**Background**

Aquaria, trade shows and university groups want a free-swimming robot that looks and moves like a killer whale. Visitors see it from a few metres away. Researchers use the same machine to study swimming and to carry small instruments. Visible propellers and tethers spoil both uses. We need an orca-shaped bionic underwater robot that swims with its flukes and steers with its body and flippers.

**Goals**

- Cruise at 0.5 m/s, turn, dive and roll.
- Hold its body at least 10 degrees nose-up or nose-down while hardly moving.
- Swim for two hours on a charge.
- Work down to 10 m, in fresh water and in the sea.
- Carry a 0.3 kg instrument.
- Float up by itself, back uppermost, when its drives stop.
- Take radio commands in pools and lakes, and swim a stored route elsewhere.

**Constraints**

- Volume: 30 a year.
- Size at rest: at most 1,150 mm long, 500 mm wide and 360 mm high, to fit the transport case.
- Mass: at most 11 kg ready to swim, so that one person can launch it by hand.
- Protection: IP68 at the working depth.
- Handling: fingers will be near the moving tail at launch and recovery. Nothing that swims may move in air, and a handler must be able to cut all power from outside.
- Charging must not require any watertight compartment to be opened. The battery must be replaceable.
- No tether and no propeller.
- Cost matters moderately: this is a mid-priced product, and tooling must suit the volume.

The designer's answer:

## What the water asks for

The frontal area is about π/4 × 0.204 × 0.186 = 0.030 m². At 0.5 m/s, with a drag coefficient of 0.3, drag is ½ × 1000 × 0.5² × 0.030 × 0.3 = 1.1 N. Drag is small; the loads come from beating the tail.

I plan a beat of 20 degrees each way at 1.3 Hz, which peaks at 2.85 rad/s. The flukes' centre is 0.30 m behind the pitch axis and moves at 0.86 m/s. Their own swing of 35 degrees adds 0.30 m/s. With 0.0154 m² broadside, the worst force is ½ × 1000 × 1.2 × 1.16² × 0.0154 = 12.4 N.

At 10 m the outside pressure is 0.1 MPa.

## Fifteen litres will not sink at 11 kg

Mass decides the layout. A sealed body of this shape holds about 0.030 m² × 1.0 m × 0.5 = 15 litres, so it needs about 15 kg to submerge. I let the shells flood and keep only a 127 mm hull dry.

| Choice | Taken | Alternative, and why it loses |
|---|---|---|
| Body | Flooded shells, small dry hull, foam | Sealed shells: about 15 kg |
| Yaw and pitch drives | Sealed servos in the water | Dry servos: the pitch axis is 207 mm behind the hull and beyond the yaw joint, so its drive would have to cross that joint |
| Fluke drive | Servo ahead, with push rod | Servo at the hinge: the stock is about 27 mm high there, the servo's case 28.5 mm |
| Flipper drives | Dry servos, sealed shafts | Sealed servo outside: 33 mm of room beside the hull, 36 mm needed for even the smaller one and its horn |
| Slope at rest | Sliding weight | Flippers: no lift without speed |

## A tail that spares the servos' shafts

Yaw swings 30 degrees each way and pitch 20. Both use the same servo, fork and hubs. A milled fork holds the servo between two plastic bushes of 25 mm bore. Hubs plug in from outside through the arm and the bush. They carry torque from the horn, while radial load goes into the bushes. Rubber-sleeved stops sit at 36 mm radius, so a stalled 8.3 N m servo presses with 8.3 / 0.036 = 231 N. On one bush that is 231 / (25 × 7) = 1.3 MPa.

At the yaw seam a ball-shaped ring continues under the mid-body with a 2 mm gap, so no opening shows in a turn.

The fluke servo works a 12 mm crank and an equal lever. Driven into the 40 degree stop, the rod sees 3.7 / (0.012 × cos 40°) = about 400 N. The crank has an outboard bearing, which shares this force with the servo's shaft and keeps it from tilting.

| Axis | Needed | Drive, continuous / peak |
|---|---|---|
| Yaw | about 1 N m at 120 deg/s, estimate to be tested | 2.7 / 8.3 N m |
| Pitch | drag 12.4 × 0.30 = 3.7 N m; inertia 0.10 kg m² × 23 rad/s² = 2.3 N m, a quarter beat apart: 4.4 N m | 2.7 / 8.3 N m |
| Flukes | 12.4 N × 0.060 m = 0.74 N m | 1.2 / 3.7 N m |
| Flipper | under 0.1 N m at 0.5 m/s, plus seal friction | 1 / 3.2 N m |
| Trim | 0.95 kg: 9 N if upright | 60 / 120 N |

The pitch inertia includes entrained water and is an estimate. Treated as a sine, 4.4 N m means 3.1 N m rms, above the continuous rating. The flukes lag and tilt, so the real load is lower, but a tank test must set the sustained beat. Until then the controller has to hold it to 1.3 × √(2.7 / 3.1) = 1.2 Hz, and 0.5 m/s has to be reached at that.

## Keeping ten metres of water out

The hull is a centre frame, two tubes and two caps, tied by four rails. Hoop stress is 0.1 × 63.5 / 2.0 = 3.2 MPa at the bored seats. The caps' 4.5 mm floors see 1.24 × 0.1 × (56 / 4.5)² = 19 MPa. 6061-T6 yields at about 275 MPa. By the Windenburg-Trilling formula the longer tube, 133 mm long and taken as 2.0 mm thick throughout, buckles at about 5.7 MPa. Each 3 mm O-ring is squeezed by about a fifth.

Only the two flipper shafts turn through the hull's wall. Each runs in two ball bearings, and an Oldham coupling absorbs offset from its servo.

## Floating by seventy grams

The robot displaces an estimated 9.66 kg of fresh water and weighs 9.59 kg. Twenty-nine foam blocks fill spaces between the mechanisms. Sea water adds about 2.5 per cent, or 0.24 kg of lift. Four more belly plates, at 56 g each in water, cancel 0.22 kg.

The trim weight moves 25 mm each way. I estimate the centre of gravity 8.5 mm below the centre of buoyancy. Allowing 3 mm of offset at mid travel, the slope is atan(0.95 × 22 / (9.59 × 8.5)) = 14 degrees. The sea plates lower the centre of gravity and reduce this to about 12.

## Thirty a year: no moulds

| Pieces | Material | Process and its demands |
|---|---|---|
| Shells, fins, rings, carrier | PA12 | Powder printing; bosses and curved skins cost no tooling, threads need inserts |
| Frame, tubes, caps, hubs | 6061-T6 | Turning, with milling where needed; sealing diameters stay round |
| Forks, bracket, bulkhead, beam, hinge block | 6061-T6 | Milling; inside corners have cutter radii |
| Arms, side plates, yaw frame, trim plates | 5052-H32 | Laser cutting and bending; bearing bores reamed afterwards |
| Flipper shafts | 316 | Turning, milling; seal tracks ground |
| Push rod, ballast, shims | 316 | Laser cutting; the rod also bent and reamed |
| Trim weight, couplings | Brass C360 | Milling; turning and milling, the hub's spline broached |
| Floats | Rigid closed-cell foam | Routed slabs with straight sides |

Servos, stepper, bearings, seals, pack, sensors and fasteners are bought.

## Power, cables and wet hands

The pack holds 14.8 × 9 = 133 Wh. Two hours at a budget of 55 W uses 110 Wh. One 6 mm cable leaves the rear cap for the tail. It continues from servo to servo as 5 mm cable, crossing each joint on its axis between clips so that it bends and isn't pulled.

A magnetic key under the right flank's skin cuts all power when pulled. The cheek gaps can pinch, so tail and flippers stay limp until the pressure sensor lies 60 mm under water. Hands are under water too at launch and recovery, and there nothing keeps fingers out of the cheek gaps: this need is missed. Before release it takes a soft cuff that closes both gaps over the whole swing. The knuckle's back and belly, 65 mm from the pitch axis, slide 65 × 0.35 = 23 mm each way under it; its material, the hold of its edges and its drag on the pitch servo have to be worked out and tested. At launch the key has to go in while the robot is still in air, because the sensor is zeroed then. So tail and flippers also stay limp until a start is sent by radio, once hands are off.

The sensor sits 493 mm ahead of the pitch axis, and the cheek gaps reach 79 mm above it at the back. So by its depth alone the tail could run with the top 79 - 60 = 19 mm of the gaps in air even when level. Beyond asin(60 / 493) = 7 degrees nose-down its axis would be out too, and so could a raised flipper be when the body is rolled. The controller therefore also works out the depth of tail and flippers from the attitude sensor and the tail's encoders, and takes the flippers as fully raised. An attitude error of 2 degrees shifts the cheeks by 493 × sin 2° = 17 mm and the flukes' ends by 850 × sin 2° = 30 mm. So the tail goes limp with less than 20 mm of water over the cheeks or 30 mm over the flukes, and the flippers with less than 30 mm over them. None of these limits counts the pressure sensor's error yet, and the flukes' also lacks that of roll, 130 × sin 2° = 5 mm at their tips; both must be added before release. A dive from the surface may have to start level and with a small beat. The charging socket sits behind a removable cover on the left flank.

## Assembly from the middle outward

1. Fit servos and board to the carrier, then the carrier to the centre frame.
2. Add flipper drives, trim slide, tubes, pack and caps. Tie them with the rails and test for leaks.
3. Add the rear body and the tail, plugging in each joint's hubs from outside.
4. Fit floats, shells, ballast and flippers, then trim in a tank.

For a pack change, the flippers and mid shells come off and the rear cap is drawn with the tail attached. No other hull seal is opened.

## Verdict against the brief

| Target | Verdict |
|---|---|
| 1,150 × 500 × 360 mm | Met: 1,012 × 428 × 320 mm, tail straight |
| 11 kg | Met by estimate: 9.6 kg, or about 9.8 kg with the extra plates for the sea; weigh the first one |
| 10 m, IP68 | Hull stresses are low; seals and cable entries to be tested |
| 0.5 m/s, turning, diving, rolling | To be tested |
| Two hours | To be tested: needs an average of 55 W or less |
| 10 degree slope | To be tested: about 14 fresh, 12 at sea |
| 0.3 kg instrument | To be tested in the tank: it replaces chin plates of equal weight in water, up to 0.28 kg |
| Fresh water and sea | To be tested; the sea uses all six places in the belly stack. Zinc anodes guard the hull; how the tail's aluminium, beyond plastic bushes, is guarded has to be worked out |
| Floats up, back uppermost | To be tested: 70 g reserve, less what the foam loses by squeeze and soaking at 10 m, still to be worked out |
| Radio and stored route | To be tested; at sea radio works only at the surface |
| No motion in air, outside cut-off | Cut-off provided. Interlock by depth and attitude to be tested, also nose-down and rolled, at launch and recovery |
| Fingers near the moving tail | Missed: the cheek gaps can pinch under water, where the interlock doesn't guard, so the key must be pulled before anyone takes hold; at launch it has to be in, and hands must be off before the start is sent |
| Charging, battery change | Met: charging takes off the flank cover and the socket's cap; changing the pack is slow |
| 30 a year | Met: no piece needs a mould |
| No tether, no propeller | Met: own battery, flukes and flippers |
| Cost | Not costed: the parts have to be priced and the buyer asked for a target |

The small reserve is the main trade-off: 70 ml of leakage removes it. A leak probe therefore sits about 1 mm above the floor of each hull bay, and at the first water the controller swims the robot up, because what is left of the reserve lifts it only slowly. The model doesn't have the soft cuff over the cheek gaps. Nor are the 1.2 Hz limit, the start by radio and the depths by attitude in it yet, only the 60 mm rule.

design.py (build123d, millimetres) builds the pieces and their assembly, and ends with product, the parts list, where each made piece names the folder of its shop programs. Its other words: bodies: what moves as one, the first standing still; joins: how the copies of a body hold; joints: a tree, each at 0 in the pose drawn; stops: copies that meet at the end of a range; loops: pins that close a linkage; couples: gears, screws, belts and cables; followers: pushed along until they touch; cables: drawn only; order: each copy with the way it comes from, and how far; show: about six seconds of the product at work; yearly: how many are made in a year; spec: the ratings, loads, sizes and flows of such a product; drives: what moves each axis; tools: tool points with their payload; balances: it walks, flies, swims or balances; unit: two parts of one bought reducer or screw; tolerances: datums, sizes and fits that matter, by piece. Part 1 of 5:

FILE: design.py
"""An orca-shaped underwater robot: flooded shells round a dry hull, two flippers, a tail of three joints and a sliding trim weight."""

import functools
import math
from bisect import bisect
from collections import namedtuple

from build123d import *


# ---------------------------------------------------------------- axes; x runs from the nose to the tail
HULL_Z = 104  # axis of the pressure hull
FLIPPER_X, FLIPPER_DROP, FLIPPER_ROOT = 326, 26, 95  # shaft behind the nose and under the hull's axis; root from the middle
YAW_X, PITCH_X, TAIL_Z = 538, 655, 94  # tail joints
CRANK_X, FLUKE_X = 61, 242  # fluke servo and fluke hinge behind the pitch axis
FLIPPER_SET, DROOP, FLUKE_SET = 8, 13, 3
FLIPPER_SWING, YAW_SWING, PITCH_SWING, FLUKE_SWING, TRIM_TRAVEL = 45, 30, 20, 35, 50
OVERRUN = 2  # the padded stops of yaw and pitch lie this far past the controller's limits

# ---------------------------------------------------------------- skin
# x, back, belly, half width, height of the widest line, fullness (2 is an ellipse)
BODY = ((0, 85, 81, 2, 83, 2), (2, 92, 75, 10, 83, 2), (10, 101, 69, 20, 83, 2), (24, 111, 64, 29, 84, 2), (55, 136, 57, 44, 88, 2),
        (89, 162, 50, 57, 94, 2.1), (109, 173, 46, 63, 97, 2.1), (131, 180, 41, 69, 100, 2.2), (160, 186, 34, 76, 102, 2.2), (200, 191, 25, 82, 103, 2.2),
        (258, 198, 12, 88, 103, 2.1), (320, 203, 4, 92, 103, 2), (380, 204, 1, 93, 102, 2), (440, 203, 0, 92, 101, 2), (510, 196, 4, 88, 100, 2),
        (560, 187, 10, 83, 98, 2.1), (610, 177, 16, 76, 96, 2.2), (655, 167, 22, 70, 94, 2.5), (690, 159, 28, 65, 93, 2.8), (730, 149, 36, 59, 92, 3))
# The same for the tail, measured from the pitch axis
STOCK = ((-26, 59, -59, 51, 0, 2.3), (-13, 64, -64, 54, 0, 2.3), (0, 65, -65, 55, 0, 2.3), (30, 62, -62, 52, 0, 2.3), (65, 56, -56, 47, 0, 2.3),
         (100, 49, -49, 42, 0, 2.6), (150, 38, -38, 34, 0, 2.6), (200, 25, -25, 26, 0, 2.6), (230, 17, -17, 22, 0, 2.8), (246, 12, -12, 20, 0, 3),
         (251, 9, -9, 19, 0, 3), (255, 3, -3, 17, 0, 3))
# Foils: place along the span, leading edge, trailing edge, thickness
FIN = ((188, 421, 550, 21), (202, 433, 536, 18), (216, 445, 529, 15), (240, 459, 526, 13), (265, 473, 527, 11), (288, 491, 530, 8), (305, 507, 534, 6),
       (315, 520, 536, 4), (320, 529, 535, 2))
FLIPPER = ((0, -38, 42, 22), (20, -35, 44, 21), (45, -26, 57, 18), (70, -11, 73, 14), (90, 8, 80, 11), (105, 32, 83, 8), (115, 58, 84, 5), (119, 75, 83, 2))
FLUKE = ((0, -4, 78, 24), (12, -1, 83, 23), (30, 12, 91, 18), (60, 28, 95, 13), (90, 50, 100, 9), (112, 74, 107, 6), (125, 95, 113, 4), (130, 108, 115, 2))
NOSE_X, HEAD_SEAM, YAW_SEAM = 0, 258, 512
BALL_R, BALL_HIGH, BALL_Z, BALL_RIM = 88.3, 96.5, 100, (8, 4.6)  # the ball of the yaw joint, and the thick front rim of the rear shells
BALL_WINDOW, BALL_WINDOW_Z = 42, (56, 142)  # half angle of the ball's window for the yaw bracket; at full yaw it is still under the mid-body
CHIN_FRONT, CHIN_REAR, MOUTH_Z = 5, 213, 82
CHIN_LINE = ((133, MOUTH_Z), (154, 68), (182, 54), (CHIN_REAR, 45))
CHEEK = ((-90, 650), (-75, 653), (-60, 668), (-45, 695), (-30, 714), (-15, 722), (0, 724), (15, 722), (30, 716), (45, 699), (60, 670), (75, 650), (90, 646))  # angle, x of the rear body's edge
COVER_X, COVER_Z, COVER_SIZE, COVER_CORNER, COVER_LEDGE = 472, 135, (52, 51), 3, 3
BLISTER_X, BLISTER_LONG, BLISTER_R, BLISTER_SUNK = 628, 32, 8.5, 3.5  # on the ridge of the rear body, ahead of its edge
BAND_X, BAND_THICK = 96, 8  # the bright tail bulkhead, behind the pitch axis
BAND_SEAM_Z, BAND_SEAM_D = 19, 1.8  # two seams across its rim on each flank, cut as grooves
FAIRING_D, FAIRING_Y = 34, 93  # collar round each flipper shaft
WALL, TAIL_WALL, SEAM, RUNNING_GAP = 3, 2.5, 0.6, 2
HALVES_GAP, REAR_HALVES_GAP = 0.4, 0.8  # along the back and the belly
FLUKE_SEAT, FLUKE_NOSE = 15.2, 9  # hollow in the flukes' root round the end of the stock, and where the root begins
BLOWHOLE_X, BLOWHOLE_D = 225, 6  # lets the air out of the head
DRAIN_X, DRAIN_SIZE = 20, (18, 7)  # slot under the chin's tip
VENT_D, MID_VENT, REAR_VENT, STOCK_VENT = 2.5, (467, -7), (574, 0), (182, -17)  # flood holes in the flanks: x and angle; on the stock x and z
SLIT_WIDE, MID_SLIT, REAR_SLIT = 1.6, ((314, 10), 13), ((610, 10), 6)  # upright flood slits: place and length
KNUCKLE_RELIEF = (-6, 106, 8)  # under the cheeks the knuckle's flanks begin here, over this height

# Shell screws: x and the angle above the widest line; the far side is the same
HEAD_SCREWS, CROWN_SCREW = ((242, 9), (223, -65)), (242, 90)
CHIN_SCREWS = ((42, -44), (87, -53), (148, -36))
NECK_SCREWS = ((271, -14),)
SEAT_SCREWS = ((488, 55), (488, -7), (488, -49))
BALL_SCREWS = ((521, 44), (521, 12), (521, -49))
COVER_SCREW, COVER_VENT = (COVER_X, 34), (COVER_X, 17)
BACK_SCREWS_X, BELLY_SCREWS_X = (296, 396), (371,)  # these go into the rails
CHEEK_SCREW_X, CHEEK_SCREWS_Z, CHEEK_SEAT_Y = 620, (38, -32), 64
STOCK_SCREWS_X = (128, 215)
PAD_DEPTH, SINK_DEPTH, SINK_D, BOSS_D, BOSS_LONG, RING_DEPTH, GRIP = 5, 2.2, 6.4, 10, 8, 5.5, 3  # bosses under the screws

# Printed rings that back the seams
NECK_RING_X, NECK_LUG_X, SEAT_RING_X, SEAT_LUG_X, BALL_RING_END = (234, 279), 258, (478, 497), 459, 527
BALL_POST, BALL_POST_D = (-17, -27), 12
FIN_FOOT_X, FIN_FOOT_WIDE, FIN_FOOT_Z, FIN_SCREWS_X, FIN_SCREWS_Z, FIN_CHEEK, SHELF_THICK = (448, 486), 10, 184, (465, 474), 190, 6, 4
AERIAL_X, AERIAL_LEAN, AERIAL_D, AERIAL_LONG, AERIAL_RISE = 453, 28, 5, 70, 24

# ---------------------------------------------------------------- ballast
# Each pair of studs clamps one to six plates; a plate weighs 56 g in water
# The belly's stack lies under the centre of buoyancy and sets the reserve: four more plates there trim it for the sea
# The chin's stack sets the level, and gives way to the payload by its weight in water
BALLAST_SIZE, BALLAST_THICK, BALLAST_PITCH, BALLAST_STUD = (48, 56), 3.04, 28, (4, 30)
BALLAST_X, BALLAST_Z, CHIN_PLATES, BELLY_PLATES = 120, 60, 5, 2
SADDLE_LONG, SADDLE_FLOOR, SADDLE_WALL = 20, 8, 5
ANODE = (3.4, 20, 5)

# ---------------------------------------------------------------- pressure hull
TUBE_D, TUBE_BORE, TUBE_SEAT, SPIGOT_D, SPIGOT_LONG, ROOM_D = 127, 122.2, 123, 122.85, 12, 112
GROOVE_D, GROOVE_WIDE, GROOVE_BACK, HULL_RING = 118.2, 4, 4, (115, 3)  # the ring is stretched 2.8 per cent on to its groove, and its cord is squeezed by a fifth
TUBE_MOUTH = (125, 2.8)  # lead-in of 20 degrees, wider than the largest ring
FRONT_X, FRONT_RIM, CAP_D, CAP_FLOOR = 162, 8, 130, 4.5
FRAME_X, FRAME_LONG, COLLAR_X, COLLAR_LONG, COLLAR_D, FRAME_CHEEK, FRAME_CORNER = 281, 80, 303, 46, 133, 44, 12
REAR_X, REAR_RIM, REAR_PAD, REAR_PAD_WIDE, REAR_PAD_TOP, REAR_CORNER = 448, 18, 10, 38, 34, 7
FRAME_SCREWS = tuple((side * 50, v) for side in (-1, 1) for v in (-14, 8))
FRONT_TUBE_LONG, REAR_TUBE_LONG = COLLAR_X - FRONT_X - FRONT_RIM, REAR_X - REAR_RIM - COLLAR_X - COLLAR_LONG
RAIL_ANGLES, RAIL_R, RAIL_WIDE, RAIL_THICK, RAIL_X = (56, 124, 236, 304), 64.5, 12.7, 5, (161, 464)
RAIL_SCREWS_X = (166, 314.5, 337.5, 439)
PORT_X, PORT_R, PORT_ANGLES = 438, 63.5, {"aerial": 90, "key": 29}  # M10 x 1 ports in the rear cap's rim
KEY_STEM, KEY_GRIP, KEY_MAGNET = (14, 9), (3, 6, 11.5), (11, 5)  # the stop key; the web, bead and height of its grip
KEY_WELL, KEY_WELL_AFT, KEY_WELL_WALL, KEY_GUIDE = (20, 42, 8), 2, 2, (14.8, 19, 7)  # it lies under the skin of the far flank, in a well for two fingers
KEEPER = (5, 12, 1.5)  # a steel ring potted into the key switch, round its reed
FRONT_PORTS = {"sensor": (-18, -14), "plug": (18, -14), "relief": (0, -38)}
PORT_THREAD, PORT_PITCH, PORT_HEAD, PORT_RING, PORT_GLAND = 10, 1, 16, (10, 1.5), (14, 1.15)
FITTINGS = {"Pressure sensor": (8, 8), "Test plug": (7, 6), "Aerial entry": (6, 8), "Key switch": (7, 9), "Charging socket": (15, 9), "Relief valve": (12, 9),
            "Tail cable entry": (8, 10)}  # head, stem
# The charging socket stands aslant on the rear cap's edge and points out through the flank cover's opening
CHARGE_ANGLE, CHARGE_LEAN, CHARGE_SEAT, CHARGE_FACE, CHARGE_PAD = 160, 45, (6.5, 58.5), 20, (54, 10)  # seat: ahead of the cap's face, and radius; the pad inside takes its thread
CHARGE_MOUTH, CHARGE_CAP, CHARGE_ROOM = (12, 10), (15, 14, 9), (486, (112, 148))  # M12 x 1, IEC 61076-2-101; the seat ring is cut back for the plug and the fingers
SMA_D, SMA_PITCH, SMA_JACK, SMA_ENGAGED, SMA_NUT, SMA_BODY, SMA_TAIL = 6.35, 0.706, 6.5, 4.5, (8, 8), 6, (3.2, 9)  # SMA, 1/4-36 UNS

# ---------------------------------------------------------------- flipper drives
FLAT_Y, FLAT_D, HOUSING_HOLE, HOUSING_RING, HOUSING_GLAND = 53, 40, 20, (20, 2), (25.4, 1.5)
HOUSING_SPIGOT, HOUSING_FLANGE, HOUSING_NOSE, HOUSING_LIP, HOUSING_BOLTS = (19.95, 8), (39, 5), (24, 36), (14, 7), 31
SHAFT_BEARING, SHAFT_BEARINGS_AT, CLIP_GROOVE, SHAFT_SEAL = (8, 16, 5), (-1, 20), (16.8, 1.1), (8, 18, 7)  # 688 bearings; DIN 472 groove
SHAFT_D, SHAFT_TRACK, SHAFT_COLLAR, SHAFT_FLATS, SHAFT_FLATS_LONG = 8, 7.96, 10, 6, 30  # cold-drawn bar, 500 MPa at yield
SHAFT_TIP, SHAFT_RAMP, FLATS_RUN_OUT = 7.5, (37.2, 15), 9.525  # the end passes under the seal's lip of 7.6, which then climbs a cone on to the ground track
SPLINE_TEETH, SPLINE_D, SPLINE_ROOT, SPLINE_PLAY = 25, 5.9, 5.4, 0.01  # standard servo spline 25T
# A greased Oldham coupling lets each servo stand 0.6 off its shaft's axis
COUPLING_D, COUPLING_Y, COUPLING_HUB, COUPLING_DISC, COUPLING_GAP = 12.7, 39.6, 6.1, 5, 0.2
DOG_WIDE, DOG_PLAY, DOG_LONG = 3, 0.05, (2.5, 3)  # the disc's dog in the hub, and the shaft's in the disc
SERVO_CASE, SERVO_AXIS, SERVO_UP, SERVO_DOWN, SERVO_EARS, SERVO_HOLES, SERVO_Y = (40.4, 20), 10.1, 10, 26.7, (54.5, 2.5), (49.5, 10), 27.7  # standard servo
SERVO_COLLAR, SERVO_TOP = (13, 1.6), 15.4

# ---------------------------------------------------------------- pack and board
PACK, PACK_X, PACK_TOP, CELL_R, BOX_WALL = (70, 74, 56), 349, 14, 9.2, 2  # 4S3P of 18650 cells
CARRIER_PLATE, CARRIER_LEG, CARRIER_LOW = 3.5, 6, -46
BOX_PLAY, FINGER_NOTCH, BOARD_RISE = 0.5, (18, 24), 8  # the pack slides into its sleeve from aft; notches to grip it by; the board over its top
GATE, GATE_THICK, GATE_DROP, GATE_BOLTS, GATE_PAD = (95, 14), 1.9, 22, 86, (60, 12, 3)  # a strap shuts the sleeve, and squeezes its foam pad by a third
PROBE, PROBE_X, PROBE_GAP, PROBE_LEG = (16, 10, 3), 380, 0.8, (12, -54)  # the frame parts the floor into two bays, and a leak probe hangs just over each
BOARD_X, BOARD_ENDS, BOARD_WIDE, BOARD_THICK, BOARD_CORNER = 320, (-52, 109), 84, 1.6, 3  # it reaches out of the frame at both ends, where its sockets are
BOX_HOLES, ARM_HOLES, BOARD_WAY = tuple((x, y) for x in (24, 104) for y in (-36, 36)), ((-32, -25), (-32, 25)), ((4, 0), 15)  # the servos' plugs come up through the way
SOCKETS = {"front switch": (-46, 37), "rear switch": (-46, 28.5), "radio": (-46, 16), "stepper": (-46, 1), "attitude": (-46, -12.5), "pressure": (-46, -26), "front leak": (-46, -37),
           "rear leak": (-14, 0), "left servo": (8, -27), "right servo": (8, 27), "key": (103, 27), "pack": (96, 16), "tail power": (96, 2), "thermistors": (103, 14.5),
           "tail data": (103, -8.5), "charge": (103, -22.75)}
PLUG_HIGH, CABLE_BEND = 9, 3.2  # plugs over the board; least bend of a cable, in diameters

# ---------------------------------------------------------------- trim slide
SHEET, BEND_R = 3.04, 4  # the slide's bent aluminium
SCREW_DROP, STEPPER_SIDE, STEPPER_LONG, STEPPER_BOLTS, STEPPER_PILOT, LEAD_SCREW, LEAD = 18, 42.3, 34, 31, (22, 2), (8, 100), 2  # NEMA 17, Tr8 x 2
NUT_FLANGE, NUT_BARREL, NUT_BOLTS = (22, 3.5), (10.2, 15), 16
GUIDE_D, GUIDE_LONG, GUIDE_Y, GUIDE_DROP, GUIDE_BUSH, BUFFER = 8, 92, 33, 24, (8, 10, 7.5, 15), (14, 7)
WEIGHT_R, WEIGHT_WIDE, WEIGHT_DEEP, WEIGHT_LONG = 56, 96, 51, 26
DECK_Z, DECK_WIDE, DECK_LONG, TRIM_PLATE_WIDE, TRIM_PLATE_Z = 9.5, 56, 94, 110, (-42, 13)
STRIKER, STRIKER_Y, STRIKER_AHEAD, SWITCH_REACH, SWITCH_ASIDE, SWITCH_HOLES, SWITCH_THICK = (6, 16), 17, 3, 8, 5.5, 9.5, 6.4
SWITCH_SETTING = 3  # each switch is slid in its slots until it trips 0.8 ahead of the buffer
RADIO, ATTITUDE, MODULES_X = (36, 21, 6), (22, 22, 8), 228

# ---------------------------------------------------------------- tail
Servo = namedtuple("Servo", "reach nose wide deep disc proud circle thread holes outlet sides")  # its first side has the horn, a second one the idler
BIG_SERVO = Servo(45, 13.5, 33.5, 40, 24, 2.5, 17, 3, (22, 14), -24, (1, -1))
SMALL_SERVO = Servo(35, 11.5, 28.5, 34, 19, 2, 14, 2.5, (20, 22), -25, (1,))
SERVO_THREAD, HORN_THREAD = 8, 5  # depth of their tapped holes
# Each servo's own lead is potted into it; the big ones have a socket, M10 x 1, for the lead of the next
LEAD_STUB, TAIL_SOCKET, PLUG_NUT, PLUG_BODY, PLUG_AXIS, PLUG_LEANS = (8, 3), (10, 9), (14, 2, 12), (11, 25, 7), 20, (15, 30)  # right-angle plugs, from the case's side
FORK_BASE, FORK_WIDE, FORK_GAP, FORK_HIGH, FORK_ROOT, FORK_BOLTS = 54, 46, 46, 60, 2.286, (22, 34)
SHIM, SHIM_SIZE = 0.46, (32, 24)  # chosen from sheets of 0.3 to 0.76, to fill the gap behind a servo that its two hubs have centred
JOINT_BUSH, SWING_Z, ARM, ARM_BEND_R = (25, 27, 7, 32), 31.2, 4.76, 7.5  # the arms and side plates run 0.2 off the bushes' flanges
HUB_D, HUB_HOLE, HUB_PILOT, HUB_BORE, HUB_FLANGE, HUB_RECESS, HUB_CIRCLE = 24.95, 25, (8, 1.5), 5, (40, 3.5), (24, 1), 33
DOWEL, DOWEL_PROUD, DOWEL_SLIP, ARM_SLIP = (3, 8), 3, 0.02, 0.03  # a pilot centres each face that carries torque and one dowel clocks it; its room in a horn and in an arm
TURNED_POSITION, SHEET_POSITION = 0.02, 0.04  # zones of the dowels' holes, from their pilots
STOP_R, STOP_SCREW, STOP_SLEEVE, STOP_PLAY = 36, 5, (8.2, 15, 6), 0.2  # a screw's knurled head in a rubber sleeve, on each arm of a fork
STOP_ROOM = 1  # the floor of an arm's notch swings past the sleeve by this much
FAN_R, FAN_HORN, FAN_TIP = 41, 26, 1.2  # the arms end in fans, whose horns meet the stops
BRACKET_WIDE, BRACKET_NECK, BRACKET_HEAD, BRACKET_WALL, BRACKET_FOOT, BRACKET_BOLTS, BRACKET_CORNER, BRACKET_ROOT = 36, 20, 14, 5, 45, (12, 80), 5, 3.048
EAR_Y, EAR_MARGIN, ARM_RELIEF, ARM_WAIST = 57, 7, 4, 10
SIDE_HEAD, SIDE_HIGH, SIDE_WAIST, LUG_LONG, LUG_Y, LUG_BOLTS = 44, 28, 40, 14, 25, 15
CLIP_CABLE, CLIP_WIDE, CLIP_BAND, CLIP_ASIDE, CLIP_END, CLIP_SPACER = 5, 10, 1.2, 10.5, 15.5, (4.3, 8, 5)  # nylon P-clips
YAW_CLIP_X, FRAME_CLIP, SIDE_CLIP = 40, (-46, -15), (27, -3)  # where they hold the cables: on the upper arm, the yaw frame and the left side plate
FLUKE_SERVO_Y, KNUCKLE_BOLTS, BEAM_BOLTS, ROD_WINDOW, FLOOD_HOLE = -6, (28, 66), 26, ((18.7, -12), (12, 13)), (27, 14)
BEAM_THICK, BEAM_ROOT, BEAM_TIP, BEAM_TAPER, BEAM_GAP, BEAM_CORNER = 12, 44, 26.2, (136, 200), 16.2, 3.5
BEAM_THROAT, THROAT_CORNER, HORN = 11, 1.6, (6, 12.8)  # 40 degrees each way, the hinge block's lever or horn meets the throat
HINGE_PIN, HINGE_BUSH, HINGE_HUB, HINGE_WIDE, HINGE_ROOT = (6, 26), (6, 8, 6, 12), 6.5, 14, 3.048
LEVER, EYE_R, ROD_PIN, ROD_BUSH, ROD_WIDE, ROD_FLATS, CLEVIS = 12, 4.5, (4, 14), (4, 5.5, 2, 9), 6.5, (23, 16), (4.35, 4.5)
ROD_FLANGE = 0.5  # each eye has a flanged bush from both sides; the flanges take the rod's side thrust, with 0.3 of end play
CRANK_THICK, CRANK_CHEEK, CRANK_CORE, CRANK_SCREW_SEAT, CRANK_SCREW_WAY = 14, 7, 8.5, 4.3, 5
CRANK_SHOULDER, JOURNAL, JOURNAL_SUNK, JOURNAL_BUSH = (10, 4), (5, 14), 9, (5, 7, 5, 11)  # the crank's pin and its thread; its outboard bearing
TONGUE_THICK, TONGUE_WIDE, TONGUE_X, TONGUE_BOLTS_X, TONGUE_BOLTS_Y, FLUKE_GRIP = 8, 28, (17, 48), (25, 41), 8, 2.4

# ---------------------------------------------------------------- floats: routed slabs of closed-cell foam
FLOAT_GAP, FLOAT_CORNER, KEY_HOLE = 0.8, 5, 7  # clear of the shells; inside corners; the way for a key to a screw
NOSE_FLOATS_X, NOSE_FLOAT_Z, NOSE_FLOAT_NOTCH = ((82, 122), (122, FRONT_X)), 101, 10
HULL_FLOATS_X, HULL_FLOAT_LOW, COLLAR_FLOAT_LOW, RAIL_ROOM = ((349.5, 389.5), (402.5, 427.5)), -51, -3, 2
FLANK_FLOAT, FLANK_FLOAT_HIGH, FLANK_FLOATS_X = 11, 47, (280, 291, 390.5)  # between the screws' bosses
BELLY_FLOAT, BELLY_FLOATS_X = 44, (318, 425)
CAP_FLOAT_X = (428, 472)  # on the rear cap's lower flanks
DOME_FLOAT, DOME_FLOAT_Z, DOME_FLOAT_R, DOME_FLOAT_WIDE = 25, 45.5, 55, 86  # above and below the middle of the ball
YAW_FLOATS_X, YAW_FLOAT_WINDOW, YAW_FLOAT_SWEEPS = (528, 559), (47, -41, 49), ((70, -40, 49), (110, -7, 49), (122, -10, 10))  # width, bottom and top, from the tail's axis
KNUCKLE_FLOAT, KNUCKLE_FLOAT_X, KNUCKLE_FLOAT_HIGH, KNUCKLE_FLOAT_WAY = SWING_Z, (0, 43, 84), (52, 45, 36), (52, 17.5)  # way for the fork, and height over the crank
STOCK_FLOAT, STOCK_FLOAT_X, STOCK_FLOAT_HIGH = 19, (128, 204), (28.5, 7)  # they leave room for a key behind the bulkhead's screws

# ---------------------------------------------------------------- fasteners
PITCHES = {2: 0.4, 2.5: 0.45, 3: 0.5, 4: 0.7, 5: 0.8}
CLEARANCE = {2: 2.4, 2.5: 2.9, 3: 3.4, 4: 4.5}
CAP_HEADS = {2: (3.8, 1.5), 2.5: (4.5, 2), 3: (5.5, 2.5), 4: (7, 3), 5: (8.5, 4)}  # head, key
BUTTON_HEADS, SUNK_HEADS = {3: (5.7, 2), 4: (7.6, 2.5)}, {3: (6.72, 2), 4: (8.96, 2.5)}
INSERT_LONG, LEAD_IN, HEAD_ROOM = 6, 0.5, 6.6
PRESS, SHAFT_PRESS = 0.02, 0.005  # interference of pins, and of the bearings' inner rings on their k5 seats

# ---------------------------------------------------------------- what follows from the sizes above
FLIPPER_Z = HULL_Z - FLIPPER_DROP
RAIL_TOP = RAIL_R + RAIL_THICK
REAR_CAP_LONG = REAR_RIM + SPIGOT_LONG
TRIM_X = FRAME_X - SHEET  # front of the trim plate
WEIGHT_X, END_X = TRIM_X - GUIDE_LONG / 2, TRIM_X - GUIDE_LONG  # middle of the weight, at mid travel; back of the end plate
PACK_Z, BOX_END = HULL_Z + PACK_TOP, PACK_X + PACK[0] + BOX_WALL  # top of the pack; mouth of its sleeve
PROBE_Z = HULL_Z - TUBE_BORE / 2 + PROBE_GAP + PROBE[2]
BOARD_Z = PACK_Z + BOARD_RISE
BRACKET_LONG = YAW_X - FORK_BASE - REAR_X
YAW_BACK = PITCH_X - FORK_BASE - YAW_X  # back of the yaw frame, behind its axis
BAND_END = BAND_X + BAND_THICK
ARM_TOP = SWING_Z + ARM
DISC_START = COUPLING_Y + COUPLING_HUB + COUPLING_GAP - FLAT_Y  # along the flipper's shaft, from the frame's flat
SHAFT_START = DISC_START + COUPLING_DISC + COUPLING_GAP - DOG_LONG[1]
HORN_Y = FLUKE_SERVO_Y + SMALL_SERVO.deep / 2 + SMALL_SERVO.proud
ROD_LONG, ROD_OFFSET = FLUKE_X - CRANK_X, HORN_Y + CRANK_CHEEK + CLEVIS[0] / 2
ROD_ANGLE = math.degrees(math.atan2(ROD_OFFSET, ROD_LONG - sum(ROD_FLATS)))
UP, DOWN = (Align.CENTER, Align.CENTER, Align.MIN), (Align.CENTER, Align.CENTER, Align.MAX)
SIDES = (-1, 1)  # left, right


# ================================================================ curves of the skin
def row(table, at):
    """The sizes of a table at any place, on curves that never overshoot its rows."""
    k = min(max(bisect([r[0] for r in table], at) - 1, 0), len(table) - 2)

    def rate(j, c):
        return (table[j + 1][c] - table[j][c]) / (table[j + 1][0] - table[j][0])

    def slope(j, c):
        if j in (0, len(table) - 1):
            return rate(min(j, len(table) - 2), c)
        before, after, u, v = rate(j - 1, c), rate(j, c), table[j][0] - table[j - 1][0], table[j + 1][0] - table[j][0]
        return 3 * (u + v) / ((2 * v + u) / before + (v + 2 * u) / after) if before * after > 0 else 0

    step = table[k + 1][0] - table[k][0]
    t = (at - table[k][0]) / step
    return [(1 + 2 * t) * (1 - t) ** 2 * table[k][c] + t * (1 - t) ** 2 * step * slope(k, c) + t * t * (3 - 2 * t) * table[k + 1][c] + t * t * (t - 1) * step * slope(k + 1, c)
            for c in range(1, len(table[0]))]


def stations(table, start, end, count):
    """Places for the sections of a loft, evenly spaced along its outline."""
    step = (end - start) / 400
    sizes, run = [row(table, start + step * k)[:3] for k in range(401)], [0]
    for a, b in zip(sizes, sizes[1:]):
        run.append(run[-1] + math.hypot(step, max(abs(v - u) for u, v in zip(a, b))))
    spots = [(bisect(run, s := run[-1] * k / count) - 1, s) for k in range(1, count)]
    return [start, *(start + step * (i + (s - run[i]) / (run[i + 1] - run[i])) for i, s in spots), end]


def skin_point(table, x, angle, depth=0):
    """A point so deep under the skin; angle 0 is the left flank, 90 the back."""
    top, bottom, half, mid, power = row(table, x)
    wall = [depth * math.hypot(1, b - a) for a, b in zip(row(table, x - 0.5), row(table, x + 0.5))]
    top, bottom, half = top - wall[0], bottom + wall[1], half - wall[2]
    c, s = math.cos(math.radians(angle)), math.sin(math.radians(angle))
    r = (abs(c) ** power + abs(s) ** power) ** (-1 / power)
    return Vector(x, -half * r * c, mid + (top - mid if s > 0 else mid - bottom) * r * s)


def closed_curve(points):
    return Wire([Edge.make_spline(points, periodic=True, parameters=list(range(len(points) + 1)))])


@functools.cache
def skin(table, start, end, depth=0, count=8, seam=180):
    """The body from start to end, so deep under its skin."""
    return Solid.make_loft([closed_curve([skin_point(table, x, seam + 15 * k, depth) for k in range(24)]) for x in stations(table, start, end, count)])


def skin_section(table, x, depth, height):
    """The section at x as a flat face: X across, Y up from that height."""
    return Face(closed_curve([(p.Y, p.Z - height) for p in (skin_point(table, x, 270 - 15 * k, depth) for k in range(24))]))


def foil(table, at, place):
    """A symmetric four-digit foil with a blunt trailing edge."""
    front, back, thick = row(table, at)
    edge = min(0.6, thick / 4)
    shares = [(1 - math.cos(math.pi * k / 9)) / 2 for k in range(8)] + [1]
    side = [(front + (back - front) * u, (thick - 0.6 * edge) * 5 * (0.2969 * u ** 0.5 - 0.126 * u - 0.3516 * u ** 2 + 0.2843 * u ** 3 - 0.1036 * u ** 4) + edge * u) for u in shares]
    points = [place(x, at, h) for x, h in side[::-1]] + [place(x, at, -h) for x, h in side[1:]]
    return Wire([Edge.make_spline(points, parameters=list(range(len(points)))), Edge.make_line(points[-1], points[0])])


def wing(table, place, count=12, both=False):
    spots = stations(table, table[0][0], table[-1][0], count)
    far = [foil(table, s, lambda x, a, h: place(x, -a, h)) for s in spots[:0:-1]] if both else []
    return Solid.make_loft(far + [foil(table, s, place) for s in spots])


@functools.cache
def yaw_ball(grow=0):
    """The ball of the yaw joint, a spheroid about its axis; grown by the running gap, it is the seat."""
    with BuildPart() as ball:
        with BuildSketch(Plane.XZ.shift_origin((YAW_X, 0, BALL_Z))):
            Ellipse(BALL_R + grow, BALL_HIGH + grow)
            split(bisect_by=Plane.YZ)
        revolve(axis=Axis((YAW_X, 0, 0), (0, 0, 1)))
    return ball.part


# ================================================================ places
def facing(origin, way, along=None):
    """A place whose Z points that way."""
    way = Vector(way).normalized()
    along = Vector(along or ((1, 0, 0) if abs(way.X) < 0.9 else (0, 1, 0)))
    return Plane(origin, x_dir=along - way * along.dot(way), z_dir=way).location


def across(x, y=0, up=0):
    """A section of the hull: X to the right flank, Y up, Z aft."""
    return facing((x, y, HULL_Z + up), (1, 0, 0))


def polar(r, angle):
    return r * math.cos(math.radians(angle)), r * math.sin(math.radians(angle))


def radial(x, angle, r):
    y, z = polar(r, angle)
    return facing((x, y, HULL_Z + z), (0, y, z))


def on_skin(spots, sides=SIDES):
    """Places on the skin, with Z square to it."""
    places = []
    for side in sides:
        for x, angle in spots:
            angle = angle if side < 0 else 180 - angle
            along, around = skin_point(BODY, x + 1, angle) - skin_point(BODY, x - 1, angle), skin_point(BODY, x, angle + 1) - skin_point(BODY, x, angle - 1)
            places.append(facing(skin_point(BODY, x, angle), along.cross(around)))
    return places


def lifted(places, height):
    return [place * Pos(0, 0, height) for place in places]


def grid(wide, high):
    return [(i * wide / 2, j * high / 2) for i in SIDES for j in SIDES]


def head_screws():
    return on_skin(HEAD_SCREWS) + on_skin([CROWN_SCREW], (-1,))


def neck_screws():
    """All that go into the neck ring."""
    return head_screws() + on_skin(NECK_SCREWS)


def rail_screws(sides=SIDES):
    """Where the mid-body's screws meet the rails."""
    return [radial(x, angle, RAIL_TOP) for side in sides for angle in RAIL_ANGLES if side * polar(1, angle)[0] > 0 for x in (BACK_SCREWS_X if angle < 180 else BELLY_SCREWS_X)]


def cheek_screws(sides=SIDES):
    return [facing((CHEEK_SCREW_X, side * EAR_Y, TAIL_Z + z), (0, side, 0)) for side in sides for z in CHEEK_SCREWS_Z]


def stock_screws(sides=SIDES):
    return [facing((x, side * wide / 2, 0), (0, side, 0)) for side in sides for x, wide in zip(STOCK_SCREWS_X, (BEAM_ROOT, BEAM_TIP))]


def ball_posts():
    return [facing((YAW_X + BALL_POST[0], way * BALL_POST[1], TAIL_Z + way * ARM_TOP), (0, 0, way)) for way in SIDES]


STOCK_GRIPS = (11, 7)  # the stock's bosses under their screws
AERIAL = facing((AERIAL_X, 0, FIN_FOOT_Z), (polar(1, AERIAL_LEAN)[1], 0, polar(1, AERIAL_LEAN)[0]))
FIN_SCREWS = [facing((x, -FIN_FOOT_WIDE / 2, FIN_SCREWS_Z), (0, -1, 0)) for x in FIN_SCREWS_X]
SADDLE_X, LOWER_RAILS = BACK_SCREWS_X[1], RAIL_ANGLES[2:]
CHIN_STACK, BELLY_STACK = Pos(BALLAST_X, 0, BALLAST_Z), facing((SADDLE_X, 0, HULL_Z - RAIL_R - SADDLE_FLOOR), (0, 0, -1), (0, 1, 0))
CHIN_STUDS, BELLY_STUDS = ([stack * Pos(side * BALLAST_PITCH / 2, 0) for side in SIDES] for stack in (CHIN_STACK, BELLY_STACK))
FLUKE_SCREWS = [facing((x, side * TONGUE_BOLTS_Y, -TONGUE_THICK / 2 - FLUKE_GRIP), (0, 0, -1)) for x in TONGUE_BOLTS_X for side in SIDES]
SERVO_SCREWS = [Pos(SERVO_AXIS - SERVO_CASE[0] / 2 + x, y) for x, y in grid(*SERVO_HOLES)]
SERVOS = [facing((FLIPPER_X, side * SERVO_Y, FLIPPER_Z), (0, side, 0), (0, 0, -1)) for side in SIDES]
BOARD_POSTS = [Pos(BOARD_X + x, y, BOARD_Z) for x, y in BOX_HOLES + ARM_HOLES]
GATE_SCREWS = [across(BOX_END, side * GATE_BOLTS / 2, -GATE_DROP) for side in SIDES]
STRIKER_X = WEIGHT_X - STRIKER_AHEAD
SWITCHES_X = [STRIKER_X + way * (TRIM_TRAVEL / 2 + STRIKER[0] / 2 + SWITCH_REACH) for way in SIDES]
SWITCH_SCREWS = [(x, STRIKER_Y - SWITCH_ASIDE + side * SWITCH_HOLES / 2) for x in SWITCHES_X for side in SIDES]


# ================================================================ features
def rods(places, d, low, high):
    """Round stock along the Z of each place."""
    return [Solid.make_cylinder(d / 2, high - low, Plane.XY.offset(low)).moved(place) for place in places]


def block(x, y, z):
    return Solid.make_box(x[1] - x[0], y[1] - y[0], z[1] - z[0], Plane((x[0], y[0], z[0])))


def cut(*shapes):
    add([s for group in shapes for s in (group if isinstance(group, list) else [group])], mode=Mode.SUBTRACT)


def sunk_holes(places, seat, screw=3, through=8, wide=SINK_D):
    """Counterbores down to the heads' seat, and clearance holes on from there."""
    cut(rods(places, wide, seat, seat + 45 if seat > 0 else 5))
    cut(rods(places, CLEARANCE[screw], seat - through, seat + 1))


def flood_slit(spot, long):
    with BuildPart(mode=Mode.PRIVATE) as slit:
        with BuildSketch(Plane.XY.offset(1)):
            SlotOverall(long, SLIT_WIDE, rotation=90)
        extrude(amount=-2 * WALL)
    return slit.part.moved(on_skin([spot], (-1,))[0])


def insert_holes(places, screw=3):
    cut(rods(places, screw + 1, -INSERT_LONG - 0.8, 1))


def turned(*corners):
    """The half section of a round piece, from diameters and heights."""
    return Face(Wire.make_polygon([(d / 2, 0, z) for d, z in corners]))


Drilled = namedtuple("Drilled", "at along d depth tap tap_depth sink ream pitch", defaults=(0, 0, 0, 0, 0))


def tapped(at, along, size, depth, through=False, pitch=0):
    step = pitch or PITCHES[size]
    return Drilled(at, along, round(size - step, 2), depth + (3 if through else 1.6) * step, size, depth + (2 * step if through else 0), pitch=pitch)


def clear(at, along, size, depth, sunk=False):
    return Drilled(at, along, CLEARANCE[size], depth + 1, sink=SUNK_HEADS[size][0] if sunk else 0)


def reamed(at, along, size, depth):
    return Drilled(at, along, round(size - 0.2, 1), depth + 1, ream=round(size, 2))


def drill(holes):
    """Drilled holes with their points, threads and countersinks."""
    tools = []
    for h in holes:
        d = h.ream or h.d
        mouth = [(h.tap, 0), (h.tap, -h.tap_depth), (d, -h.tap_depth)] if h.tap else [(h.sink, 0), (d, (d - h.sink) / 2)] if h.sink else [(d, 0)]
        tools.append(Solid.revolve(turned((0, 0), *mouth, (d, -h.depth), (0, -h.depth - 0.3 * h.d)), 360, Axis.Z).moved(facing(h.at, -Vector(h.along))))
    cut(tools)


def side_prism(face, y=(-120, 120)):
    """An outline drawn in X and Z, carried across the body."""
    return Solid.extrude(Plane.XZ.offset(-y[0]) * face, (0, y[1] - y[0], 0))


def left_half(gap=HALVES_GAP):
    return block((-100, 800), (-130, -gap / 2), (-130, 260))


# ================================================================ shells
def chin_zone(grow):
    line = [(x + grow, z + grow) for x, z in CHIN_LINE]
    corners = [line[-1], (line[-1][0], 0), (CHIN_FRONT - grow, 0), (CHIN_FRONT - grow, line[0][1]), line[0]]
    return side_prism(Face(Wire([Edge.make_spline(line), *Wire.make_polygon(corners, close=False).edges()])))


def head_skins():
    return skin(BODY, NOSE_X, HEAD_SEAM - SEAM / 2, 0, 24, 90), skin(BODY, 9, HEAD_SEAM + 2, WALL, 18, 90)


def make_head_shell():
    outside, inside = head_skins()
    screws, chin = head_screws(), on_skin(CHIN_SCREWS)
    with BuildPart() as lugs:  # they reach down behind the chin cover
        add(rods(chin, BOSS_D, -PAD_DEPTH - BOSS_LONG - 1, -PAD_DEPTH))
        for place in lifted(chin, -PAD_DEPTH - BOSS_LONG + 1):
            foot = place.position
            way = skin_point(BODY, foot.X, 14 if foot.Y < 0 else 166) - foot
            add(rods([facing(foot, way)], BOSS_D - 3, 0, way.length + 6))
    with BuildPart() as room:
        add(inside)
        add(chin_zone(SEAM / 2))
        cut(lugs.solids(), rods(screws, BOSS_D, -PAD_DEPTH, 1))
    with BuildPart() as shell:
        add(outside)
        cut(room.part)
        sunk_holes(screws, -SINK_DEPTH)
        insert_holes(lifted(chin, -PAD_DEPTH))
        cut(rods([Pos(BLOWHOLE_X, 0, row(BODY, BLOWHOLE_X)[0])], BLOWHOLE_D, -8, 3))
    return shell.part


def make_chin_cover():
    outside, inside = head_skins()
    screws = on_skin(CHIN_SCREWS)
    with BuildPart() as room:
        add(inside)
        cut(rods(screws, BOSS_D, -PAD_DEPTH, 1), rods(CHIN_STUDS, BOSS_D + 4, -25, 0))
    with BuildPart() as cover:
        add(outside)
        add(chin_zone(-SEAM / 2), mode=Mode.INTERSECT)
        cut(room.part)
        sunk_holes(screws, -SINK_DEPTH)
        insert_holes(CHIN_STUDS, 4)
        with BuildSketch(Plane.XY.offset(MOUTH_Z - 6)):
            with Locations((DRAIN_X, 0)):
                SlotOverall(*DRAIN_SIZE)
        extrude(amount=-25, mode=Mode.SUBTRACT)
    return cover.part


def cover_zone(grow):
    with BuildSketch() as outline:
        with Locations((COVER_X, COVER_Z)):
            RectangleRounded(COVER_SIZE[0] + 2 * grow, COVER_SIZE[1] + 2 * grow, max(COVER_CORNER + grow, 2))
    return side_prism(outline.face(), (-120, -45))


def cover_skin(depth, x=COVER_X):
    return skin(BODY, x - 38, x + 38, depth, 4)


@functools.cache
def mid_half():
    screws, rails, shaft = on_skin(NECK_SCREWS + SEAT_SCREWS, (-1,)), rail_screws((-1,)), [facing((FLIPPER_X, 0, FLIPPER_Z), (0, -1, 0))]
    with BuildPart() as room:
        add(skin(BODY, HEAD_SEAM - 2, YAW_SEAM + 4, WALL))
        cut(rods(screws, BOSS_D, -PAD_DEPTH, 1), rods(rails, BOSS_D + 1, 0, 40))
    with BuildPart() as shell:
        add(skin(BODY, HEAD_SEAM + SEAM / 2, YAW_SEAM))
        add(left_half(), mode=Mode.INTERSECT)
        cut(room.part)
        cut(yaw_ball(RUNNING_GAP))
        add(rods(shaft, FAIRING_D, FAIRING_Y - 12, FAIRING_Y))
        cut(rods(shaft, HOUSING_NOSE[0] + 2, FLAT_Y, FLIPPER_ROOT))
        sunk_holes(screws, -SINK_DEPTH)
        sunk_holes(rails, GRIP)
        cut(rods(on_skin([MID_VENT], (-1,)), VENT_D, -5, 1), flood_slit(*MID_SLIT))
        cut(block((FIN_FOOT_X[0] - 0.3, FIN_FOOT_X[1] + 0.3), (-FIN_FOOT_WIDE / 2 - 0.3, 1), (FIN_FOOT_Z, FIN_FOOT_Z + 30)))
    return shell.part


def make_left_mid_shell():
    screw = on_skin([COVER_SCREW], (-1,))
    with BuildPart() as recess:
        add(cover_zone(SEAM))
        cut(cover_skin(WALL + 0.2))
    with BuildPart() as ledge:  # the cover lies on it
        add(cover_zone(COVER_LEDGE + 1))
        add(cover_skin(WALL / 2), mode=Mode.INTERSECT)
        cut(cover_skin(PAD_DEPTH + 0.2), cover_zone(-COVER_LEDGE))
    with BuildPart() as shell:
        add(mid_half())
        add(ledge.part)
        add(rods(screw, BOSS_D, -PAD_DEPTH - BOSS_LONG, -PAD_DEPTH + 1))
        add(block((-BOSS_D / 2 + 1, BOSS_D / 2 - 1), (0, 14), (-PAD_DEPTH - 5, -WALL - 0.5)).moved(screw[0]))
        cut(recess.part)
        cut(rods(screw, BOSS_D + 0.6, -PAD_DEPTH, 0))
        insert_holes(lifted(screw, -PAD_DEPTH))
    return shell.part


def make_right_mid_shell():
    (bore, collar, long), (wide, high, corner), wall = KEY_GUIDE, KEY_WELL, KEY_WELL_WALL
    floor = radial(PORT_X, PORT_ANGLES["key"], PORT_R + FITTINGS["Key switch"][0] + KEY_STEM[1] - 0.5)
    with BuildPart() as cup:
        with BuildSketch(Plane(floor * Pos(KEY_WELL_AFT, 0, -wall))):
            RectangleRounded(wide + 2 * wall, high + 2 * wall, corner + wall)
        extrude(amount=high)
        add(cover_skin(WALL / 2, PORT_X), mode=Mode.INTERSECT)
    with BuildPart() as shell:
        add(mid_half())
        mirror(about=Plane.XZ, mode=Mode.REPLACE)
        add(cup.part)
        add(rods([floor], collar, -long, -1))  # guides the stop key
        with BuildSketch(Plane(floor * Pos(KEY_WELL_AFT, 0))):
            RectangleRounded(*KEY_WELL)
        extrude(amount=high, mode=Mode.SUBTRACT)
        cut(rods([floor], bore, -long, 1))
    return shell.part


def make_flank_cover():
    screw = on_skin([COVER_SCREW], (-1,))
    with BuildPart() as cover:
        add(cover_zone(0))
        add(cover_skin(0), mode=Mode.INTERSECT)
        cut(cover_skin(WALL))
        add(rods(screw, BOSS_D - 1, -PAD_DEPTH, -1))
        sunk_holes(screw, -SINK_DEPTH)
        cut(rods(on_skin([COVER_VENT], (-1,)), VENT_D, -5, 1))
    return cover.part


@functools.cache
def rear_half():
    screws, cheeks = on_skin(BALL_SCREWS, (-1,)), cheek_screws((-1,))
    rim = [(-180 - CHEEK[1][0], CHEEK[1][1]), *CHEEK, (180 - CHEEK[-2][0], CHEEK[-2][1])]
    edge = Face.make_surface_from_curves(*(Edge.make_spline([skin_point(BODY, x, angle, depth) for angle, x in rim], parameters=list(range(len(rim)))) for depth in (-WALL, 2 * WALL)))
    with BuildPart() as outline:  # a ball in front
        add(block((YAW_X, BODY[-1][0]), (-100, 100), (-5, 215)))
        add(yaw_ball())
    with BuildPart() as room:
        add(skin(BODY, YAW_SEAM + BALL_RIM[0], BODY[-1][0], WALL))
        add(skin(BODY, YAW_SEAM - 2, YAW_SEAM + 2 * BALL_RIM[0], BALL_RIM[1], 2))
        cut(rods(screws, BOSS_D, -PAD_DEPTH, 1), rods(cheeks, BOSS_D + 3, 0, 25))
    with BuildPart() as blister:
        with BuildSketch():
            Ellipse(BLISTER_LONG / 2, BLISTER_R)
            split(bisect_by=Plane.ZX)
        revolve(axis=Axis.X)
    with BuildPart() as shell:
        add(skin(BODY, YAW_SEAM + SEAM, BODY[-1][0] - 2))
        add(blister.part.moved(on_skin([(BLISTER_X, 90)], (-1,))[0] * Pos(0, 0, -BLISTER_SUNK)))
        add(left_half(REAR_HALVES_GAP), mode=Mode.INTERSECT)
        cut(room.part)
        add(outline.part, mode=Mode.INTERSECT)
        add(min(shell.part.split(edge, Keep.ALL), key=lambda part: part.center().X), mode=Mode.REPLACE)  # a round cheek behind
        sunk_holes(screws, -SINK_DEPTH)
        sunk_holes(cheeks, CHEEK_SEAT_Y - EAR_Y, 4, wide=SINK_D + 2)
        cut(rods(on_skin([REAR_VENT], (-1,)), VENT_D, -5, 1), flood_slit(*REAR_SLIT))
    return shell.part


def make_left_rear_shell():
    return rear_half()


def make_right_rear_shell():
    with BuildPart() as shell:
        add(rear_half())
        mirror(about=Plane.XZ, mode=Mode.REPLACE)
    return shell.part


def make_knuckle_shell():
    """One half; turned over, it is the other."""
    screws = [facing((BAND_X, y, z), (1, 0, 0)) for y, z in grid(*KNUCKLE_BOLTS) if y < 0]
    with BuildPart() as room:
        add(skin(STOCK, STOCK[0][0] - 1, BAND_X + 1, TAIL_WALL))
        with BuildSketch(Plane.YZ.offset(BAND_X + 2)):  # bosses for the screws from the bulkhead
            for y, z in grid(*KNUCKLE_BOLTS)[:2]:
                SlotCenterPoint((y, z + math.copysign(10, z)), (y, z), BOSS_D - 1)
        extrude(amount=-BOSS_LONG - 3, mode=Mode.SUBTRACT)
    with BuildPart() as shell:
        add(skin(STOCK, STOCK[0][0], BAND_X))
        add(left_half(), mode=Mode.INTERSECT)
        cut(room.part)
        insert_holes(screws)
        with BuildSketch(Plane.XZ):  # under the cheek it clears the yaw frame's ears and the cable
            with Locations((KNUCKLE_RELIEF[0], 0)):
                RectangleRounded(BAND_X, *KNUCKLE_RELIEF[1:], align=(Align.MAX, Align.CENTER))
        extrude(amount=EAR_Y, mode=Mode.SUBTRACT)
    return shell.part


@functools.cache
def stock_half():
    screws, slot = stock_screws((-1,)), (-HINGE_WIDE / 2 - RUNNING_GAP, 1)
    with BuildPart() as room:
        add(skin(STOCK, BAND_END - 1, FLUKE_X + 8, TAIL_WALL, 14))
        cut(rods(screws, BOSS_D - 1, 0, 25))
        cut(rods([facing((FLUKE_X, 0, 0), (0, -1, 0))], BOSS_D - 1, BEAM_TIP / 2 + SEAM, 25))  # keeps the hinge pin in
        cut(block((FLUKE_X - LEVER, FLUKE_X + LEVER), (-25, slot[0]), (-25, -BEAM_THICK / 2 - SEAM)))  # keeps the lever's pin in
    with BuildPart() as shell:
        add(skin(STOCK, BAND_END + SEAM / 2, STOCK[-1][0], 0, 26))
        add(left_half(), mode=Mode.INTERSECT)
        cut(room.part)
        cut(block((FLUKE_X - HINGE_HUB, FLUKE_X + 20), slot, (-1, 20)))  # for the hinge block's neck and horn
        cut(block((FLUKE_X - 2 * LEVER - 2, FLUKE_X + 20), slot, (-25, 0)))  # for its lever and the rod
        for screw, grip in zip(screws, STOCK_GRIPS):
            sunk_holes([screw], grip, through=grip + 1)
        cut(rods([facing((STOCK_VENT[0], 0, STOCK_VENT[1]), (0, -1, 0))], VENT_D, 0, 40))
    return shell.part


def make_left_stock_shell():
    return stock_half()


def make_right_stock_shell():
    with BuildPart() as shell:
        add(stock_half())
        mirror(about=Plane.XZ, mode=Mode.REPLACE)
    return shell.part


def make_dorsal_fin():
    fixed = [(x, row(BODY, x)[0] + 0.2) for x in (FIN[0][1] - 5, FIN_FOOT_X[0], COVER_X, YAW_SEAM - 1)]
    free = [(x, row(BODY, x)[0] + RUNNING_GAP) for x in (YAW_SEAM + 1, YAW_X, FIN[0][2] + 10)]  # the rear body swings under this part
    corners = [free[-1], (free[-1][0], 170), (fixed[0][0], 170), fixed[0]]
    with BuildPart() as fin:
        add(wing(FIN, lambda x, s, h: Vector(x, h, s)))
        cut(side_prism(Face(Wire([Edge.make_spline(fixed), Edge.make_line(fixed[-1], free[0]), Edge.make_spline(free), *Wire.make_polygon(corners, close=False).edges()]))))
        add(block(FIN_FOOT_X, (-FIN_FOOT_WIDE / 2, FIN_FOOT_WIDE / 2), (FIN_FOOT_Z, FIN[1][0] + 2)))  # foot
        insert_holes(FIN_SCREWS, 4)
        cut(rods([AERIAL], AERIAL_D + 0.2, -4, AERIAL_RISE + AERIAL_LONG))  # channel for the aerial
    return fin.part

def make_left_flipper():
    with BuildPart() as flipper:
        add(wing(FLIPPER, lambda x, s, h: Vector(x, -s, h)))
        with BuildSketch(Plane.XZ):  # socket for the shaft's flats
            Circle(SHAFT_TIP / 2 + 0.1)
            Rectangle(2 * SHAFT_D, SHAFT_FLATS + 0.2, mode=Mode.INTERSECT)
        extrude(amount=SHAFT_FLATS_LONG + 1, mode=Mode.SUBTRACT)
        sunk_holes([facing((0, -SHAFT_FLATS_LONG / 2, 0), (0, 0, -1))], SHAFT_FLATS / 2 + GRIP, through=GRIP + 1)
    return flipper.part


def make_right_flipper():
    with BuildPart() as flipper:
        add(make_left_flipper())
        mirror(about=Plane.XZ, mode=Mode.REPLACE)
    return flipper.part


def make_flukes():
    fork = row(STOCK, FLUKE_X)[2] + RUNNING_GAP
    with BuildPart() as flukes:
        add(wing(FLUKE, lambda x, s, h: Vector(x, s, h), 11, both=True))
        with BuildSketch(Plane.XZ):
            Circle(FLUKE_SEAT)
            Rectangle(2 * FLUKE_NOSE, 4 * FLUKE_SEAT)
        extrude(amount=fork, both=True, mode=Mode.SUBTRACT)
        cut(block((0, TONGUE_X[1] + 0.5), (-TONGUE_WIDE / 2 - 0.2, TONGUE_WIDE / 2 + 0.2), (-TONGUE_THICK / 2, TONGUE_THICK / 2 + 0.3)))  # pocket
        cut(rods(FLUKE_SCREWS, SINK_D + 2, 0, 10))
        cut(rods(FLUKE_SCREWS, CLEARANCE[4], -FLUKE_GRIP - 1, 1))
    return flukes.part


# ================================================================ rings behind the seams
def rail_lugs(x, length):
    return [block(length, (-BOSS_D / 2 - 1, BOSS_D / 2 + 1), (0, 40)).moved(radial(x, angle, RAIL_TOP)) for angle in RAIL_ANGLES]


def make_neck_ring():
    screws = lifted(neck_screws(), -PAD_DEPTH)
    front, tab_y = HEAD_SCREWS[1][0] - 7, abs(screws[1].position.Y)
    with BuildPart() as room:
        add(skin(BODY, front - 1, NECK_RING_X[1] + 1, RING_DEPTH + TAIL_WALL, 4, 90))
        cut(rail_lugs(NECK_LUG_X, (-7, 7)))
    with BuildPart() as front_edge:  # leaves two tabs for the screws under the throat
        add(block((front - 2, NECK_RING_X[0]), (-100, 100), (0, 210)))
        cut([block((front - 3, NECK_RING_X[1]), (side * tab_y - 10, side * tab_y + 10), (0, HULL_Z)) for side in SIDES])
    with BuildPart() as ring:
        add(skin(BODY, front, NECK_RING_X[1], RING_DEPTH, 4, 90))
        cut(room.part)
        cut(front_edge.part)
        add(rods(screws, BOSS_D, -BOSS_LONG, 0))
        insert_holes(screws)
        sunk_holes([radial(NECK_LUG_X, angle, RAIL_TOP) for angle in RAIL_ANGLES], GRIP)
    return ring.part


def make_seat_ring():
    """Ties the mid-body's halves behind the hull, and carries the dorsal fin between two cheeks."""
    screws, front, cheek = lifted(on_skin(SEAT_SCREWS), -PAD_DEPTH), SEAT_LUG_X - 6, FIN_FOOT_WIDE / 2 + FIN_CHEEK
    with BuildPart() as room:
        add(skin(BODY, SEAT_RING_X[0] - 1, SEAT_RING_X[1] + 4, RING_DEPTH + BOSS_LONG + 1, 3, 270))
        add(block((front - 1, SEAT_RING_X[0]), (-100, 100), (0, 210)))
        cut(rail_lugs(SEAT_LUG_X, (-8, SEAT_RING_X[1] - SEAT_LUG_X)))
        cut(block((FIN_SCREWS_X[0] - 6, SEAT_RING_X[1] + 3), (-cheek, cheek), (FIN_FOOT_Z - SHELF_THICK, 210)))
    with BuildPart() as ring:
        add(skin(BODY, front, SEAT_RING_X[1], RING_DEPTH, 3, 270))
        cut(room.part)
        add(rods(screws, BOSS_D, -GRIP, 0))
        cut(yaw_ball(RUNNING_GAP))
        cut(block((front, FIN_FOOT_X[1] + 0.3), (-FIN_FOOT_WIDE / 2, FIN_FOOT_WIDE / 2 + 0.4), (FIN_FOOT_Z, 210)))
        cut(block((front, CHARGE_ROOM[0]), (-100, -50), CHARGE_ROOM[1]))
        insert_holes(screws)
        sunk_holes([radial(SEAT_LUG_X, angle, RAIL_TOP) for angle in RAIL_ANGLES], GRIP)
        cut(rods(FIN_SCREWS, CLEARANCE[4], 0, FIN_CHEEK))
    return ring.part


def make_ball_ring():
    """Carries the ball on under the mid-body, so that no gap opens in a turn, and ties the rear body's halves."""
    screws, posts, band = lifted(on_skin(BALL_SCREWS), -PAD_DEPTH), ball_posts(), YAW_SEAM - TAIL_WALL
    with BuildPart() as dome:
        add(yaw_ball())
        cut(yaw_ball(-TAIL_WALL))
        split(bisect_by=Plane.YZ.offset(YAW_SEAM), keep=Keep.BOTTOM)
        with BuildSketch(Plane.XY.offset(BALL_WINDOW_Z[0])):
            with Locations((YAW_X, 0)):
                Polygon((0, 0), *(polar(2 * BALL_R, 180 + way * BALL_WINDOW) for way in SIDES), align=None)
        extrude(amount=BALL_WINDOW_Z[1] - BALL_WINDOW_Z[0], mode=Mode.SUBTRACT)
    with BuildPart() as room:
        add(skin(BODY, band - 2, BALL_RING_END + 2, RING_DEPTH + TAIL_WALL, 3, 0))
        cut(rods(posts, BALL_POST_D, 0, 75))
    with BuildPart() as ring:
        add(skin(BODY, band, BALL_RING_END, RING_DEPTH, 3, 0))
        cut(room.part)
        add(dome.part)
        add(rods(screws, BOSS_D, -BOSS_LONG, 0))
        insert_holes(screws)
        cut(rods(posts, SINK_D, PAD_DEPTH, 75))
        cut(rods(posts, CLEARANCE[3], -1, PAD_DEPTH + 1))
        cut(rods([Pos(YAW_X, 0)], HUB_FLANGE[0] + 2, 0, 210))  # the hubs go in through here
    return ring.part


# ================================================================ pressure hull
def spigot(end, way):
    """Outline of a spigot from its end toward its shoulder: lead-in and O-ring groove."""
    return [(SPIGOT_D - 2 * LEAD_IN, end), (SPIGOT_D, end + way * 3 * LEAD_IN), *((d, end + way * z) for d, z in (
        (SPIGOT_D, GROOVE_BACK), (GROOVE_D, GROOVE_BACK), (GROOVE_D, GROOVE_BACK + GROOVE_WIDE), (SPIGOT_D, GROOVE_BACK + GROOVE_WIDE)))]


def flats(angles, r, z):
    return [block((r, r + 10), (-30, 30), z).rotate(Axis.Z, angle) for angle in angles]


def rail_holes(origin, length):
    return [tapped((*polar(RAIL_R, angle), x - origin), (*polar(-1, angle), 0), 3, 5.8) for angle in RAIL_ANGLES for x in RAIL_SCREWS_X if 0 < x - origin < length]


COLLAR_Z = (COLLAR_X - FRAME_X, COLLAR_X + COLLAR_LONG - FRAME_X)
FRAME_END_HOLES = [tapped((x, y, z), (0, 0, way), 3, 8) for x, y in FRAME_SCREWS for z, way in ((0, 1), (FRAME_LONG, -1))]
FRAME_SIDE_HOLES = [tapped((side * FLAT_Y, -FLIPPER_DROP, FLIPPER_X - FRAME_X + way * HOUSING_BOLTS / 2), (-side, 0, 0), 3, 5.8) for side in SIDES for way in SIDES]
FRAME_RAIL_HOLES = rail_holes(FRAME_X, FRAME_LONG)


def frame_room():
    with BuildSketch() as room:
        Circle(ROOM_D / 2)
        Rectangle(2 * FRAME_CHEEK, 2 * ROOM_D, mode=Mode.INTERSECT)
        fillet([v for v in room.vertices() if abs(v.Y) > 1], FRAME_CORNER)
    return room.sketch
